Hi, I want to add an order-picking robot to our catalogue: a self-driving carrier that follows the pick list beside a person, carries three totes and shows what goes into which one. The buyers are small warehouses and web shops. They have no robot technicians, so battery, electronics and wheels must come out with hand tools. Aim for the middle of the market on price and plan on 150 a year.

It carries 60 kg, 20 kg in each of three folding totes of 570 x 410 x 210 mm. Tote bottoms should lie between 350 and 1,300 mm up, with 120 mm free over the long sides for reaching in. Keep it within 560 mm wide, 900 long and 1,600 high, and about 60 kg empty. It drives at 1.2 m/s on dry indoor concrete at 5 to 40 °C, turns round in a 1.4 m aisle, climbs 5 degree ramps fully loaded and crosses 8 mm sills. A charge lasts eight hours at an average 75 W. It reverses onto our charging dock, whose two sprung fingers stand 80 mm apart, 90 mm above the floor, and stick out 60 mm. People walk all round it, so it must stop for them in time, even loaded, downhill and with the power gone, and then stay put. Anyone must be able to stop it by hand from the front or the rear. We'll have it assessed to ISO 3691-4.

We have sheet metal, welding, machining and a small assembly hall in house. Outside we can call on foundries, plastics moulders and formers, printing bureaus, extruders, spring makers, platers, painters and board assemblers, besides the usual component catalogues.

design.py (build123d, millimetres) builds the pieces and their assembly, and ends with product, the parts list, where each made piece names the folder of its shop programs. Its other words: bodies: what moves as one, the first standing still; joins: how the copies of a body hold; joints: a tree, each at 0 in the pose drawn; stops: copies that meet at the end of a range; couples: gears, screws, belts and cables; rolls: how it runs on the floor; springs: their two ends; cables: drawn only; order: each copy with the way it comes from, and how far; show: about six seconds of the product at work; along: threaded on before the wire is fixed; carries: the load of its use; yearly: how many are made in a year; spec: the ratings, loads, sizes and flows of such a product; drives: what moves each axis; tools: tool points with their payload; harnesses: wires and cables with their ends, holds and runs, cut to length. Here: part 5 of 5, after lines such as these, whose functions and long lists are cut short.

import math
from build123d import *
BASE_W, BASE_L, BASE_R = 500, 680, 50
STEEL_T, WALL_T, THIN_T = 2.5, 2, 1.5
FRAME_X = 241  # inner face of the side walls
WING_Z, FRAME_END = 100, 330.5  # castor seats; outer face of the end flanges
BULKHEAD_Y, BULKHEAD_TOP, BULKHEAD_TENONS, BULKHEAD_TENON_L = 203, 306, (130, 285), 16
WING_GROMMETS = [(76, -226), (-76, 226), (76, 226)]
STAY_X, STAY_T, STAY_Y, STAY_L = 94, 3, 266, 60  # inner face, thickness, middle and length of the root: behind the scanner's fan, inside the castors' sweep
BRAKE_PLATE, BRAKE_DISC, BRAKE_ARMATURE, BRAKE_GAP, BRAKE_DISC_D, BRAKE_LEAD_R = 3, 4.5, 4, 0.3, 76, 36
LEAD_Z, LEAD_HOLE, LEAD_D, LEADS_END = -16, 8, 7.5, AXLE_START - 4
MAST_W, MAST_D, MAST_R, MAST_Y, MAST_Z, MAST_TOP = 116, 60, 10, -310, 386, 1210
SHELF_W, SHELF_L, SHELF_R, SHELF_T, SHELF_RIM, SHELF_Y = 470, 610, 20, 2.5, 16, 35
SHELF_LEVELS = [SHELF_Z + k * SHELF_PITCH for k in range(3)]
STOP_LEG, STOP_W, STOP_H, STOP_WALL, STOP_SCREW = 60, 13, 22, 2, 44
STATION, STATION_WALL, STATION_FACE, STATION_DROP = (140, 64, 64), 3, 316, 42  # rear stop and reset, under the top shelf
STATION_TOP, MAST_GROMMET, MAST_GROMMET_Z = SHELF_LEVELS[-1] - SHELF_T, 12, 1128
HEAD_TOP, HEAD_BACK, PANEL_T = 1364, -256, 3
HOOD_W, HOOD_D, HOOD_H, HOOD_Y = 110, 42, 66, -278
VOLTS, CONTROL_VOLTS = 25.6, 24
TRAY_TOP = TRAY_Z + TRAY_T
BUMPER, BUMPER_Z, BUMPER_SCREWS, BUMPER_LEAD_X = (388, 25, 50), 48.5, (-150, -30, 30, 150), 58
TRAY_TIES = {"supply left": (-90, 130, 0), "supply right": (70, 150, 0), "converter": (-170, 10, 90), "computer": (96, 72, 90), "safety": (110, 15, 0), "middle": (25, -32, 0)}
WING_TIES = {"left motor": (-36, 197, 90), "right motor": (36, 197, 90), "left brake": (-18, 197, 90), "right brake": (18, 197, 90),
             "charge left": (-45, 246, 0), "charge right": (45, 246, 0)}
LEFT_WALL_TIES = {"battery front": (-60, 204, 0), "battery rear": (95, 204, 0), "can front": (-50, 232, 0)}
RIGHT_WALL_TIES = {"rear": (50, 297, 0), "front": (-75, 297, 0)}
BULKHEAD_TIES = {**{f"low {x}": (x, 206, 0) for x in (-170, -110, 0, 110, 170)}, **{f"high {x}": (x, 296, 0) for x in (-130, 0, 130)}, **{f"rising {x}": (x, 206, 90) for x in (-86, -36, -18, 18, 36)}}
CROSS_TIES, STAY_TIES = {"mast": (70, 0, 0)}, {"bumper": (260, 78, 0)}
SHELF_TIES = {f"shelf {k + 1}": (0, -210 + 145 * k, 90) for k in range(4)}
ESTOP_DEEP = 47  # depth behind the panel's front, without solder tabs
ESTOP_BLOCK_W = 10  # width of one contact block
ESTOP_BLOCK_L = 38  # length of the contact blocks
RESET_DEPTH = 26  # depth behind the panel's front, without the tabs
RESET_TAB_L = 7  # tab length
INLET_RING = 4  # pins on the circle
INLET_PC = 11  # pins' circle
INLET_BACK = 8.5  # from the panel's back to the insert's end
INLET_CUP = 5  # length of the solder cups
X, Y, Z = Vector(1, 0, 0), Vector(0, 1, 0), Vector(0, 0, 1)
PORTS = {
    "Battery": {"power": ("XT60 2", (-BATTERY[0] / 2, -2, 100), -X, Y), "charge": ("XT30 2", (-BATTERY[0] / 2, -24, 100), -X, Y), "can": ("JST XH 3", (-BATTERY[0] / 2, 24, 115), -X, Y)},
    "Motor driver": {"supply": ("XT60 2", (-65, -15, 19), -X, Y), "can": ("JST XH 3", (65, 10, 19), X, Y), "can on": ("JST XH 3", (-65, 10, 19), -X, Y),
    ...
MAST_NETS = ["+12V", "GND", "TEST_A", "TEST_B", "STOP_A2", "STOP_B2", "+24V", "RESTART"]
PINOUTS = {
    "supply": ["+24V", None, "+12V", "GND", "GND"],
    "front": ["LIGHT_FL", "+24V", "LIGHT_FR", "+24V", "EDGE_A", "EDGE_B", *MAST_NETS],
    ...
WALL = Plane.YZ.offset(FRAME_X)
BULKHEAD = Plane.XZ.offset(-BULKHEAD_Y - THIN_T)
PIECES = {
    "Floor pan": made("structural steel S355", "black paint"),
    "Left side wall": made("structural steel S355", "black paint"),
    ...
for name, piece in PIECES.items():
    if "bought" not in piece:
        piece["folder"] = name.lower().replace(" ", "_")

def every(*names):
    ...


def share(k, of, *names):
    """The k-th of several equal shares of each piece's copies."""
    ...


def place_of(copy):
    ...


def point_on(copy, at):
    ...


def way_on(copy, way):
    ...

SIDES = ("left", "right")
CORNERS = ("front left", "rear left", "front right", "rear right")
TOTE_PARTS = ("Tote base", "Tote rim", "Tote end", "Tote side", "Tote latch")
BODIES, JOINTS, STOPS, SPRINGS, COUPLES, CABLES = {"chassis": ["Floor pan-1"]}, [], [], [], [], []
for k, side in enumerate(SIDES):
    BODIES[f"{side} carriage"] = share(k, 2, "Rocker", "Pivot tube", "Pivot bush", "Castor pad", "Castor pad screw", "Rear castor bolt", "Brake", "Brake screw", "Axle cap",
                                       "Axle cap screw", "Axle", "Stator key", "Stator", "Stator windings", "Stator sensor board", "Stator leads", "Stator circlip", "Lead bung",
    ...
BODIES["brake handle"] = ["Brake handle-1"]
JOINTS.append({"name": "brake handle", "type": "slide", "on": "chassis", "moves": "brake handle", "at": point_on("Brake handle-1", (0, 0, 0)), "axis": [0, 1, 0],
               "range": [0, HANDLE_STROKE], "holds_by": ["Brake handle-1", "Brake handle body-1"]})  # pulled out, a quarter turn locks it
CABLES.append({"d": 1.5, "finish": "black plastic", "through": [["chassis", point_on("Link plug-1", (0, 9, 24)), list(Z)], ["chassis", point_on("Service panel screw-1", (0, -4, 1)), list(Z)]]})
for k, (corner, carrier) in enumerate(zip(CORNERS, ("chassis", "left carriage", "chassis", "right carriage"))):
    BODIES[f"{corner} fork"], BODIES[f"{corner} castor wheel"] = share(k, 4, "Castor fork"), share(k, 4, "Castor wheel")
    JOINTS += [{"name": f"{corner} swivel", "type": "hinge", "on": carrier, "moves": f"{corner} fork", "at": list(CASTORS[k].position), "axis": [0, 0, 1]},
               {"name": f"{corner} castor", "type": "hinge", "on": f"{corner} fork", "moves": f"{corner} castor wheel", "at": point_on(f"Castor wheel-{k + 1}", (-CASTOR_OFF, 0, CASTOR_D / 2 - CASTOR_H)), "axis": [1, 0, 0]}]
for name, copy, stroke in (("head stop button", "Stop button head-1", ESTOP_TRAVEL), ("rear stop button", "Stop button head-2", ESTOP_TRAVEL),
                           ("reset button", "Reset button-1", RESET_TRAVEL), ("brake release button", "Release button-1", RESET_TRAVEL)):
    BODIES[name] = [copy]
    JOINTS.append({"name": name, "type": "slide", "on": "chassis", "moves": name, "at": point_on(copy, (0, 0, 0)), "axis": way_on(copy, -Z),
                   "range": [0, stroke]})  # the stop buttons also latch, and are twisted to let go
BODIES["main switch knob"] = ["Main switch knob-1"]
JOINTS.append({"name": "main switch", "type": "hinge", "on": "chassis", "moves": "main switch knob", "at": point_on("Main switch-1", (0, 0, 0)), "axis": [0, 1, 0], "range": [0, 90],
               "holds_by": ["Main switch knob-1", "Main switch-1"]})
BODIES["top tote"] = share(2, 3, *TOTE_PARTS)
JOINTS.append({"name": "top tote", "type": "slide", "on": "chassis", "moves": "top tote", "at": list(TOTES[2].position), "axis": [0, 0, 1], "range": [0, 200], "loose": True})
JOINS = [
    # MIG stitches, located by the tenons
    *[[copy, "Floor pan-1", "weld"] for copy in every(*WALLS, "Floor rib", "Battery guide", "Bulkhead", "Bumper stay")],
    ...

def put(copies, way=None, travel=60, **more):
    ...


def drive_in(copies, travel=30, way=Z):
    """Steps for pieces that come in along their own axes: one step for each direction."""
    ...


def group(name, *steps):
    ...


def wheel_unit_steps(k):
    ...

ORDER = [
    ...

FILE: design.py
    group("stop station", put("Stop station-1"), *drive_in(every("Station insert")), put(["Stop button body-2", "Stop button head-2"], Y), put(["Reset button body-1", "Reset button-1"], Y),
          *[put(copy, path=[[0, -back, 0], [0, 0, 70]]) for copy, back in (("Reset button nut-1", 34), ("Stop button nut-2", 14), ("Stop button contacts-2", 8))]),
    put("@stop station", -Z), *drive_in(every("Station screw")),
    put("Battery-1", -X, 490), group("battery door", put("Battery door-1"), put("Battery pad-2", X, 20)), put("@battery door", -X, 70), *drive_in(every("Hatch screw")),
    *[step for k, (end, out) in enumerate((("Rear", Y), ("Front", -Y)))
      for step in (group(f"{end.lower()} shell", put(f"{end} shell-1"), put(share(k, 2, "Corner lens"), -out, 100)), put(f"@{end.lower()} shell", out, 130))],
    *drive_in(every("Side panel"), 40, X), *drive_in(every("Panel screw")),
    *wheel_unit_steps(0), *wheel_unit_steps(1),
    *[put(share(k, 3, *TOTE_PARTS), path=[[0, 0, STOP_H + 8], [0, 620, 0]]) for k in range(3)],
]


# ================================================================ Wiring
# Rails
#   VBAT   25.6 V, 20 A   battery (30 A fuse inside), main switch, power board J1; 29.2 V at the end of a charge
#   DRIVE  25.6 V, 17 A   F1 25 A, motor driver
#   PC     25.6 V, 0.8 A  F2 5 A, computer, which feeds lidar and depth camera over USB
#   AUX    25.6 V, 3 A    F3 5 A, the 24 V and the 12 V converter
#   +24V   24 V, 1.1 A    regulated by the converter on the rail; control board, safety controller, scanners, range sensors, lights, brakes (2.3 A while they open)
#   +12V   12 V, 1 A      converter on the power board, touch computer, which feeds code reader and speaker
#   +5V, +3V3  0.2 A      converters on the control board, microcontroller and inertial unit
#   DOCK, INLET  29.2 V, 5 A  dock contacts or charge socket, an ideal diode each, F4 7.5 A, the pack's own charge port: switched off, the robot is dead and still charges
# Each hub motor: its own channel of the motor driver. Hall sensors, thermistor and the first encoder reader reach the driver in one screened cable of twisted pairs;
# the second reader has another, straight to the safety controller, which feeds it. The controller compares it with the driver's copy of the first, and stops if they differ.
# CAN runs from the control board past the driver to the battery, with 120 ohms at each end.
# Both stop buttons (two channels, in series), both bumpers, reset and release buttons: inputs of the safety controller, by the mast, front, rear and safety looms.
# Each scanner has its own lead to the safety controller, and sends its scan to the computer, which docks by the deck scanner.
# The low scanner sees 139 degrees ahead, the deck scanner the 275 degrees of both flanks and the rear. The fields, from the shell, hold laden and 5 degrees downhill
# on the spring brakes alone (0.65 m/s2 after 0.15 s), and none is ever muted:
#   ahead    1.6 m at 1.2 m/s, 0.9 m at 0.8 m/s, 0.5 m at 0.5 m/s, 0.25 m at 0.2 m/s; the screen overhangs the shell by 0.07 m
#   astern   0.3 m at 0.3 m/s, the limit; at 0.1 m/s the field leaves the dock out, and the rear bumper guards
#   turning  the corners' sweep and 0.2 m more, at up to 0.3 m/s there
# A stop drops RUN, the driver's own quick-stop input: 1.5 m/s2, but no more than the brakes' 8 N m a wheel, which neither skids nor rears the laden robot.
# At rest, or at once if the wheels slow by less than 0.6 m/s2, STO1 and STO2 cut both drives, and BRAKE, the brakes' only supply, falls.
# The brakes also close whenever power fails; the driver holds them open at half voltage. It speeds up at 0.5 m/s2, and ramps are mapped for 0.5 m/s.
# UNPLUGGED is a pulsed loop through the link plug in the charge socket: with the charging cable there instead, live or dead, or with a wire broken, the robot cannot drive.
# The release button frees the brakes of a stopped robot for a minute, for pushing at up to 0.5 m/s. The brake handle frees them with no power at all;
# while it is out, the driver finds both coil circuits open and refuses to run.
def header(board, ref):
    return {"board": board, "ref": ref}


def end_on(copy, by, at, out, row=X, **more):
    """A wire end, given in the piece's own coordinates."""
    return {"on": copy, "by": by, "at": point_on(copy, at), "out": way_on(copy, out), "row": way_on(copy, row), **more}


def port(unit_name, name, **more):
    return end_on(f"{unit_name}-1", *PORTS[unit_name][name], **more)


def tie_on(copy, face, bridge, off):
    u, v, heading = bridge
    along = face.x_dir * math.cos(math.radians(heading)) + face.y_dir * math.sin(math.radians(heading))
    return {"tie": copy, "at": list(face.from_local_coords((u, v, off))), "along": [round(c) for c in along]}


on_tray = lambda name, off: tie_on("Electronics tray-1", Plane.XY.offset(TRAY_TOP), TRAY_TIES[name], off)
on_wing = lambda name, off: tie_on("Floor pan-1", Plane.XY.offset(WING_Z + STEEL_T), WING_TIES[name], off)
on_left_wall = lambda name, off: tie_on("Left side wall-1", Plane.YZ.offset(-FRAME_X), LEFT_WALL_TIES[name], off)
on_right_wall = lambda name, off: tie_on("Right side wall-1", WALL, RIGHT_WALL_TIES[name], -off)
on_front_bulkhead = lambda name, off: tie_on("Bulkhead-1", Plane.XZ.offset(BULKHEAD_Y + THIN_T), BULKHEAD_TIES[name], off)
on_rear_bulkhead = lambda name, off: tie_on("Bulkhead-2", BULKHEAD, BULKHEAD_TIES[name], -off)
on_cross = lambda name, off: tie_on("Cross member-1", Plane(place_of("Cross member-1")), CROSS_TIES[name], -off)
on_stay = lambda copy: tie_on(copy, Plane(place_of(copy) * Plane.YZ.offset(STAY_T / 2).location), STAY_TIES["bumper"], 1.6)
on_top_shelf = lambda name, off: tie_on("Shelf-3", Plane.XY.offset(STATION_TOP), SHELF_TIES[name], -off)
COLOURS = {"+24V": "red", "+12V": "orange", "+5V": "red", "GND": "black", "LIGHT": "blue", "TEST": "yellow", "STOP": "yellow", "EDGE": "brown", "CAN": "green"}


def fan_out(nets, ends, size="AWG24", amps=0.3, source="board"):
    """Wires from one plug, pin by pin, to so many pins of each end in turn."""
    pins = [f"{end}.{n + 1}" for end, count in ends.items() for n in range(count)]
    return [[net + ">RETURN" * net.startswith("LIGHT"), f"{source}.{k + 1}", pin, f"{size} {COLOURS.get(net.split('_')[0], 'white')}", amps]
            for k, (net, pin) in enumerate(zip(nets, pins))]


def stop_terminals(k, side):
    return end_on(f"Stop button contacts-{k}", "ferrule", (0, side * (ESTOP_BLOCK_L / 2 - 3), 8 - ESTOP_DEEP), Y * side, pitch=ESTOP_BLOCK_W)


def button_terminals(copy):
    return end_on(copy, "solder", (0, 0, -RESET_DEPTH - RESET_TAB_L), -Z, pitch=8)


def inlet_cups(*numbers):
    cups = [at.position - Z * (INLET_BACK + INLET_CUP) for at in PolarLocations(INLET_PC / 2, INLET_RING, 90 + 180 / INLET_RING)]
    first, second = (cups[n - 1] for n in numbers)
    return end_on("Charge socket pins-1", "solder", (first + second) / 2, -Z, (second - first).normalized(), pitch=round((second - first).length, 2))


def mast_plug(way, mates):
    """One half of the plug pair under the front cross member, to the right of the pedestal."""
    return end_on("Cross member-1", "Micro-Fit 2x4", (155, 0, -6), X * way, Y, mates=mates, after="@mast")


def power_pair(net, plus, minus, amps=17):
    return [[net, *plus, "AWG12 silicone red", amps], ["GND", *minus, "AWG12 silicone black", amps]]


def motor_lead(k):
    side, s = SIDES[k], 2 * k - 1
    phases = {"U": "yellow", "V": "green", "W": "blue"}
    pairs = ["5V", "0V", "A_P", "A_N", "B_P", "B_N"]
    screened = {"sensors": [*pairs, "HALL_A", "HALL_B", "HALL_C", "NTC", "SCREEN"], "encoder": [*pairs, "SCREEN"]}
    colours = dict(zip(screened["sensors"], ("brown", "white", "green", "yellow", "grey", "pink", "blue", "red", "black", "violet", "clear")))
    spots = {net: Vector(x, y) for net, x, y in zip(phases, (-1, 1, 0), (2.5, 2.5, -2.6))}
    spots.update({f"{name}_{net}": at.position + X * x for (name, nets), x in zip(screened.items(), (-1.9, 1.9)) for net, at in zip(nets, PolarLocations(1, len(nets)))})
    pins = {pin: point_on(f"Stator leads-{k + 1}", at + Z * LEADS_END) for pin, at in spots.items()}
    x, keyed = WING_TIES[f"{side} motor"][0], "reaches its own side only"
    return {"name": f"{side.capitalize()} motor lead", "after": f"@{side} wheel unit",
            "ends": {"motor": end_on(f"Stator leads-{k + 1}", "lead", (0, 0, LEADS_END), -Z, pins=pins),
                     "encoder": port("Safety controller", f"{side} encoder", keyed="changed over, the two channels differ at the first turn"),
                     **{name: port("Motor driver", f"{side} {name}", keyed=keyed) for name in ("phases", "sensors")}},
            "holds": {"wing": on_wing(f"{side} motor", 4.6), "tie": on_rear_bulkhead(f"rising {x}", 4.6), "fork": {"at": [s * 32, 170, 238], "along": [0, -1, 0]}},
            "runs": [{"via": ["motor", 245, [s * 62, 18, 86], [s * 38, 90, 102], "wing", 125, [x, 226, 140], "tie", 60, "fork"], "cover": "braid"},
                     ["fork", 70, "phases"], ["fork", 75, "sensors"], ["fork", (255, 290)[k], [-70 + 30 * k, 60, 250 + 15 * k], "encoder"]],
            "wires": [[f"{side} {net}", f"motor.{net}", f"phases.{n + 1}", f"AWG16 PTFE {colour}", 10] for n, (net, colour) in enumerate(phases.items())],
            "cables": [{"kind": f"{len(nets) - 1}x0.05 screened robot cable, twisted pairs", "d": 3.7, "from": "motor", "to": name,
                        "cores": [[f"{side} {name} {net}", f"{name}_{net}", str(n + 1), colours[net], 0.05] for n, net in enumerate(nets)]} for name, nets in screened.items()]}


def brake_lead(k):
    side, s = SIDES[k], 2 * k - 1
    x = WING_TIES[f"{side} brake"][0]
    return {"name": f"{side.capitalize()} brake lead", "after": f"@{side} wheel unit",
            "ends": {"coil": end_on(f"Brake-{k + 1}", "lead", (0, BRAKE_LEAD_R, 0), -Z, pitch=1.6), "driver": port("Motor driver", f"{side} brake", keyed="both open together: either socket serves")},
            "holds": {"wing": on_wing(f"{side} brake", 1.8), "tie": on_rear_bulkhead(f"rising {x}", 1.8)},
            "runs": [{"via": ["coil", 270, [s * 85, 15, 122], [s * 25, 100, 118], "wing", 120, [x, 216, 135], "tie", 130, [x, 192, 236], "driver"], "cover": "sleeve"}],
            "wires": [[f"{side} COIL_{n}", f"coil.{n}", f"driver.{n}", "AWG24 PTFE violet", 0.75] for n in (1, 2)]}


def scanner_leads(copy, end, after, signal_way, data_way):
    """Supply, both safe outputs and two opposed pairs of field inputs in one cable; the scan in another."""
    cores = {"+24V": "brown", "GND": "blue", "OSSD1": "white", "OSSD2": "green", "FIELD_A1": "yellow", "FIELD_A2": "grey", "FIELD_B1": "pink", "FIELD_B2": "red"}
    socket = lambda name: end_on(copy, *PORTS["Scanner"][name], keyed="reaches its own scanner only")
    return [{"name": f"{end.capitalize()} scanner lead", "after": after,
             "ends": {"scanner": socket("signals"), "safety": port("Safety controller", f"{end} scanner", keyed="reaches its own side only")},
             "runs": [["scanner", *signal_way, "safety"]],
             "cables": [{"kind": "8x0.25 sensor cable", "d": 5.8, "from": "scanner", "to": "safety",
                         "cores": [[f"{end} {net}", str(n + 1), str(n + 1), colour, 0.2] for n, (net, colour) in enumerate(cores.items())]}]},
            {"name": f"{end.capitalize()} scanner data cable", "after": after,
             "ends": {"scanner": socket("lan"), "computer": port("Computer", f"{end} scanner", keyed="one network: any socket serves")},
             "runs": [["scanner", *data_way, "computer"]], "cables": [{"kind": "Cat6 slim patch cable", "d": 3.8, "from": "scanner", "to": "computer"}]}]


def aerial_lead(k):
    return {"name": f"{SIDES[k].capitalize()} aerial lead", "after": "Code reader-1",
            "ends": {"aerial": end_on(f"Aerial-{k + 1}", "lead", (0, 0, -0.8), -Z), "screen": port("Touch computer", f"{SIDES[k]} aerial", exit=way_on("Bezel-1", Y))},
            "runs": [["aerial", 90, *[[-58, -302, 1325]] * k, "screen"]], "cables": [{"kind": "coax", "d": 1.13, "from": "aerial", "to": "screen"}]}


POWER, CONTROL = "Power board-1", "Control board-1"
DRIVE_STOP_NETS = ["BRAKE", "GND", "STO1", "STO2", "RUN", "FREE", "ENC_LA", "ENC_LB", "ENC_RA", "ENC_RB"]
HARNESSES = [
    # Laid on the tray before it slides in
    {"name": "Driver feed", "after": "Board screw-1",
     "ends": {"board": header(POWER, "J2"), "driver": port("Motor driver", "supply")},
     "runs": [["board", 125, "driver"]], "wires": power_pair("DRIVE", ("board.2", "driver.2"), ("board.1", "driver.1"))},
    {"name": "Supply loom", "after": "Board screw-1",
     "ends": {"board": header(CONTROL, "J1"), "source": header(POWER, "J4"), "branch": header(POWER, "J3"), "computer": port("Computer", "power"), "converter": port("Converter", "terminals")},
     "holds": {"left": on_tray("supply left", 3), "right": on_tray("supply right", 3), "near": on_tray("computer", 1.6), "rail": on_tray("converter", 2.4)},
     "runs": [["source", 60, "left", 170, "right", 75, "board"], ["branch", 60, "left"], ["right", 105, [100, 125, 204], "near", 100, "computer"], ["left", 165, [-108, 95, 200], [-115, 52, 199], "rail", 65, "converter"]],
     "wires": [["AUX", "source.1", "converter.1", "AWG20 red", 2.5], ["GND", "source.4", "converter.2", "AWG20 black", 2.5],
               ["+24V", "converter.3", "board.1", "AWG20 red", 2.3], ["GND", "converter.4", "board.4", "AWG20 black", 2.3],
               ["+12V", "source.3", "board.3", "AWG20 orange", 1], ["GND", "source.5", "board.5", "AWG20 black", 1],
               ["PC", "branch.1", "computer.1", "AWG20 red", 0.8], ["GND", "branch.2", "computer.2", "AWG20 black", 0.8]]},
    {"name": "Driver CAN lead", "after": "Board screw-1",
     "ends": {"board": header(CONTROL, "J6"), "driver": port("Motor driver", "can", keyed="one bus: either socket serves")},
     "runs": [{"via": ["board", 105, "driver"], "cover": "twisted"}], "wires": fan_out(PINOUTS["can"], {"driver": 3}, amps=0.05)},
    {"name": "Control USB cable", "after": "Board screw-1",
     "ends": {"board": header(CONTROL, "J8"), "computer": port("Computer", "control")},
     "runs": [["board", 175, "computer"]], "cables": [{"kind": "USB cable", "d": 4, "from": "board", "to": "computer", "amps": 0.1}]},
    {"name": "Safety loom", "after": "Board screw-1",
     "ends": {"board": header(CONTROL, "J5"), "safety": port("Safety controller", "inputs"), "serial": header(CONTROL, "J9"), "imu": port("Inertial unit", "data")},
     "holds": {"tie": on_tray("safety", 3.8), "middle": on_tray("middle", 3.8)},
     "runs": [["board", 85, "tie"], ["serial", 100, "tie"], {"via": ["tie", 105, "middle"], "cover": "spiral"}, ["middle", 145, "safety"], ["middle", 105, "imu"]],
     "wires": fan_out(PINOUTS["safety"], {"safety": 2}, "AWG20", 2.1) + fan_out(PINOUTS["safety"], {"safety": 14})[2:] + fan_out(PINOUTS["imu"], {"imu": 4}, "AWG26", 0.05, "serial")},
    {"name": "Drive stop lead", "after": "Board screw-1",
     "ends": {"safety": port("Safety controller", "drive"), "driver": port("Motor driver", "safety")},
     "runs": [["safety", 130, "driver"]],
     "wires": fan_out(DRIVE_STOP_NETS, {"driver": 2}, "AWG22", 1.5, "safety") + fan_out(DRIVE_STOP_NETS, {"driver": 10}, amps=0.05, source="safety")[2:]},
    # Tied to the frame and plugged into the tray's units
    {"name": "Battery lead", "after": "@electronics",
     "ends": {"battery": port("Battery", "power", after="Battery-1"), "charge": port("Battery", "charge", after="Battery-1"), "board": header(POWER, "J1"), "charger": {**header(POWER, "J7"), "keyed": "the other gender to the dock's plug"},
              **{name: end_on("Main switch-1", "ring M6", (x, 0, -33), Y, -Z) for name, x in (("in", -12), ("out", 12))}},
     "holds": {"front": on_left_wall("battery front", 5), "rear": on_left_wall("battery rear", 5), "fork": {"at": [-185, 205, 262], "along": [0, 1, 0]}},
     "runs": [["battery", 135, "front", 160, "rear"], {"via": ["rear", 145, "fork", 135, "in"], "cover": "braid"}, ["fork", 110, "out"], ["board", 53, "fork"],
              ["charge", 155, "front"], ["rear", 170, [-200, 135, 245], "charger"]],
     "wires": [["PACK", "battery.2", "in.1", "AWG12 silicone red", 20], *power_pair("VBAT", ("out.1", "board.2"), ("battery.1", "board.1"), 20),
               ["PACK_IN", "charger.2", "charge.2", "AWG16 silicone red", 5], ["GND", "charger.1", "charge.1", "AWG16 silicone black", 5]]},
    {"name": "Battery CAN lead", "after": "@electronics",
     "ends": {"driver": port("Motor driver", "can on", keyed="one bus: either socket serves"), "battery": port("Battery", "can", after="Battery-1")},
     "holds": {"wall": on_left_wall("can front", 2)},
     "runs": [{"via": ["battery", 140, "wall", 240, [-170, 40, 245], "driver"], "cover": "twisted"}], "wires": fan_out(PINOUTS["can"], {"battery": 3}, amps=0.05, source="driver")},
    motor_lead(0), motor_lead(1), brake_lead(0), brake_lead(1),
    *scanner_leads("Low scanner-1", "front", "@electronics", [185, [-40, -236, 225], [-82, -216, 250]], [165, [40, -228, 222]]),
    *scanner_leads("Deck scanner-1", "deck", "@cross member 2", [185, [0, -105, 235]], [165, [30, -35, 225], [55, 8, 240]]),
    {"name": "Charge loom", "after": "@electronics",
     "ends": {"dock": {**header(POWER, "J5"), "keyed": "the other gender to the pack's plug"}, "inlet": header(POWER, "J6"),
              "socket": inlet_cups(1, 2),
              **{name: end_on(f"Contact lock nut-{n}", "ring M4", (0, 0, 3.2), X * way, Z) for name, n, way in (("plus", 2, 1), ("minus", 3, -1))}},
     "holds": {"tie": on_rear_bulkhead("rising -86", 3.2), "left": on_wing("charge left", 1.4), "right": on_wing("charge right", 1.4)},
     "runs": [["dock", 95, "tie", 230, [*WING_GROMMETS[1], 125], [*WING_GROMMETS[1], 98], [-84, 270, 88], "plus"], ["inlet", 75, "tie"], ["tie", 100, "socket"],
              ["tie", 135, "left", 95, "right", 185, [70, 235, 122], [*WING_GROMMETS[2], 98], [84, 270, 88], "minus"]],
     "wires": [["DOCK", "dock.2", "plus.1", "AWG16 red", 5], ["GND", "dock.1", "minus.1", "AWG16 black", 5],
               ["INLET", "inlet.1", "socket.1", "AWG16 red", 5], ["GND", "inlet.2", "socket.2", "AWG16 black", 5]]},
    {"name": "Front loom", "after": "@cross member 1",
     "ends": {"board": header(CONTROL, "J2"), "left": header("Light board-2", "J1"), "right": header("Light board-3", "J1"),
              "bumper": port("Bumper", "edge"), "mast": mast_plug(1, "Mast loom.foot")},
     "holds": {"rear": on_right_wall("rear", 3.6), "front": on_right_wall("front", 3.6), "fork": {"at": [190, -212, 255], "along": [0, -1, 0]},
               "near": on_front_bulkhead("low 170", 2), **{name: on_front_bulkhead(f"low {x}", 1.3) for name, x in (("second", 110), ("middle", 0), ("fourth", -110))}, "far": on_front_bulkhead("low -170", 1.3),
               "stay": on_stay("Bumper stay-1")},
     "runs": [{"via": ["board", 120, "rear", 130, "front", 160, "fork"], "cover": "tape"}, ["fork", 85, "mast"], ["fork", 145, [205, -265, 185], "right"],
              ["fork", 60, "near", 65, "second", 115, "middle", 115, "fourth", 65, "far", 130, [-205, -265, 185], "left"],
              ["near", 220, [*WING_GROMMETS[0], 130], [*WING_GROMMETS[0], 94], "stay", 90, [BUMPER_LEAD_X + 4, -284, 58], "bumper"]],
     "wires": fan_out(PINOUTS["front"], {"left": 2, "right": 2, "bumper": 2}) + fan_out(PINOUTS["front"], {"lights and bumper": 6, "mast": 8}, "AWG22", 1)[6:]},
    {"name": "Rear loom", "after": "@electronics",
     "ends": {"board": header(CONTROL, "J3"), "left": header("Light board-1", "J1"), "right": header("Light board-4", "J1"),
              "bumper": end_on("Bumper-2", *PORTS["Bumper"]["edge"]), "link": inlet_cups(3, 4), "release": button_terminals("Release button body-1"),
              **{f"range{k}": end_on(f"Range sensor-{k}", "lead", (0, 0, -32), -Z, pitch=1.6) for k in (1, 2)}},
     "holds": {"fork": {"at": [160, 212, 252], "along": [0, 1, 0]}, "near": on_rear_bulkhead("high 130", 3.4), "middle": on_rear_bulkhead("high 0", 3.2),
               "far": on_rear_bulkhead("high -130", 2.6), "low right": on_rear_bulkhead("low 170", 2), "low left": on_rear_bulkhead("low -170", 2.6), "stay": on_stay("Bumper stay-3")},
     "runs": [{"via": ["board", 55, "fork", 60, "near", 132, "middle", 132, "far", 115, "low left"], "cover": "braid"}, ["low left", 130, [-205, 265, 185], "left"], ["low left", 110, "range1"],
              ["middle", 100, "release"], ["low left", 155, [-85, 235, 185], "link"],
              ["low left", 220, [*WING_GROMMETS[1], 130], [*WING_GROMMETS[1], 94], "stay", 90, [-BUMPER_LEAD_X - 4, 284, 58], "bumper"],
              ["fork", 55, "low right", 130, [205, 265, 185], "right"], ["low right", 110, "range2"]],
     "wires": fan_out(PINOUTS["rear"], {"left": 2, "right": 2, "bumper": 2, "link": 2, "release": 2, "range1": 3, "range2": 3})},
    {"name": "Lidar cable", "after": "@cross member 1",
     "ends": {"lidar": end_on("Lidar-1", "lead", (24, 0, 10), X, Y), "computer": port("Computer", "lidar")},
     "runs": [["lidar", 285, [130, -295, 280], "computer"]], "cables": [{"kind": "USB cable", "d": 3.5, "from": "lidar", "to": "computer", "amps": 0.4}]},
    # Laid in the mast on the bench
    {"name": "Mast loom", "after": "Mast-1",
     "ends": {"foot": mast_plug(-1, "Front loom.mast"), "lan": port("Computer", "screen", after="@mast", keyed="one network: any socket serves"),
              "usb": port("Computer", "camera", after="@mast"), "camera": port("Depth camera", "usb"),
              "screen_lan": port("Touch computer", "lan"), "screen": port("Touch computer", "power"), "stop_in": stop_terminals(1, 1), "stop_out": stop_terminals(1, -1),
              "rear_in": stop_terminals(2, 1), "rear_out": stop_terminals(2, -1), "reset": button_terminals("Reset button body-1")},
     "holds": {"cross": {**on_cross("mast", 4.4), "after": "@mast"}, "fork": {"at": [0, MAST_Y + 12, 1055], "along": [0, 0, 1]},
               "cap": {"tie": "Mast cap-1", "at": [0, MAST_Y + 6.4, MAST_TOP + 16], "along": [0, 0, 1], "after": "Mast cap-1"},
               **{name: {**on_top_shelf(name, 3), "after": "@shelf 3"} for name in SHELF_TIES}, "station": {"at": [0, STATION_FACE - STATION[1] + 8, STATION_TOP - 4], "along": [0, 1, 0]}},
     "runs": [["foot", 80, "cross"], ["lan", 165, [118, -225, 255], "cross"], ["usb", 175, [135, -225, 255], "cross"],
              {"via": ["cross", 842, [30, -256, 290], [0, -257, 318], [0, -260, 372], [0, -280, 402], [0, -297, 445], [0, -302, 520], [0, -302, 800], "fork"], "cover": "braid"},
              ["fork", 160, [-34, -308, 1110], [-24, -302, 1144], [-4, -310, 1133], "camera"], {"via": ["fork", 185, [16, -306, 1130], "cap"], "cover": "braid"},
              ["cap", 110, "screen_lan"], ["cap", 130, [45, -300, 1262], "screen"], ["cap", 135, [45, -308, 1290], "stop_in"], ["cap", 165, [45, -308, 1275], [98, -310, 1308], "stop_out"],
              {"via": ["fork", 170, [0, -303, 1108], [0, MAST_Y + MAST_D / 2, MAST_GROMMET_Z], "shelf 1", 147, "shelf 2", 147, "shelf 3", 147, "shelf 4", 36, "station"], "cover": "sleeve"},
              ["station", 70, "rear_in"], ["station", 50, "rear_out"], ["station", 70, "reset"]],
     "wires": fan_out(MAST_NETS, {"screen": 2, "stop_in": 2, "rear_out": 2, "reset": 2}, "AWG22", 1, "foot")
              + [[f"STOP_{channel}1", f"stop_out.{n}", f"rear_in.{n}", "AWG22 yellow", 0.3] for n, channel in ((1, "A"), (2, "B"))],
     "cables": [{"kind": "Cat6 slim patch cable", "d": 3.8, "from": "lan", "to": "screen_lan"}, {"kind": "USB cable", "d": 4, "from": "usb", "to": "camera", "amps": 0.4}]},
    {"name": "Reader lead", "after": "Code reader-1",
     "ends": {"reader": end_on("Code reader-1", "lead", (0, 4, 0), -Z, pitch=1.4), "screen": port("Touch computer", "reader")},
     "runs": [{"via": ["reader", 75, "screen"], "cover": "twisted"}],
     "wires": [[f"READER_{net}", f"reader.{n + 1}", f"screen.{n + 1}", f"AWG28 {colour}", 0.2] for n, (net, colour) in enumerate((("5V", "red"), ("DM", "white"), ("DP", "green"), ("0V", "black")))]},

    {"name": "Speaker lead", "after": "Touch computer-1",
     "ends": {"speaker": end_on("Speaker-1", "lead", (-20, 4, -10), -Z, pitch=2), "screen": port("Touch computer", "speaker")},
     "runs": [["speaker", 50, "screen"]], "wires": [["SPEAKER_P", "speaker.1", "screen.1", "AWG26 red", 0.5], ["SPEAKER_N", "speaker.2", "screen.2", "AWG26 black", 0.5]]},
    aerial_lead(0), aerial_lead(1),
]


# ================================================================ The product
ROLLING = [[f"{side} wheel", f"Tyre-{k + 1}"] for k, side in enumerate(SIDES)] + [[f"{corner} castor", f"Castor wheel-{k + 1}"] for k, corner in enumerate(CORNERS)]

product = {
    "name": "Warehouse order-picking robot",
    "yearly": 150,
    "pieces": PIECES,
    "bodies": BODIES,
    "joins": JOINS,
    "joints": JOINTS,
    "stops": STOPS,
    "springs": SPRINGS,
    "couples": COUPLES,
    "cables": CABLES,
    "drives": [{"joint": f"{side} wheel", "by": [f"Stator-{k + 1}", f"Magnet ring-{k + 1}"], "rated": 6, "peak": 15, "speed": 834, "brake": True} for k, side in enumerate(SIDES)],  # 1.2 m/s
    "rolls": {"along": [0, -1, 0], "wheels": ROLLING},
    "tools": [{"on": f"Shelf-{k + 1}", "at": [0, SHELF_Y, z], "payload_kg": 20} for k, z in enumerate(SHELF_LEVELS)],
    "carries": [{"on": [shelf], "newtons": 200} for shelf in every("Shelf")],
    "harnesses": HARNESSES,
    "order": ORDER,
    "show": [
        {"light": True, "seconds": 0.4},
        {"move": {"roll": 900}, "seconds": 2.2},
        {"move": {"top tote": 160}, "seconds": 0.8},
        {"move": {"top tote": 0}, "seconds": 0.8},
        {"move": {"roll": 780, **{f"{corner} swivel": 180 for corner in CORNERS}}, "seconds": 0.8},
        {"move": {"roll": 0}, "seconds": 1.8},
    ],
    "spec": {"size": [BASE_W, None, HEAD_TOP + HOOD_H], "grams": 60000,
             "volts": VOLTS, "watts": 75, "run_hours": 8},
}
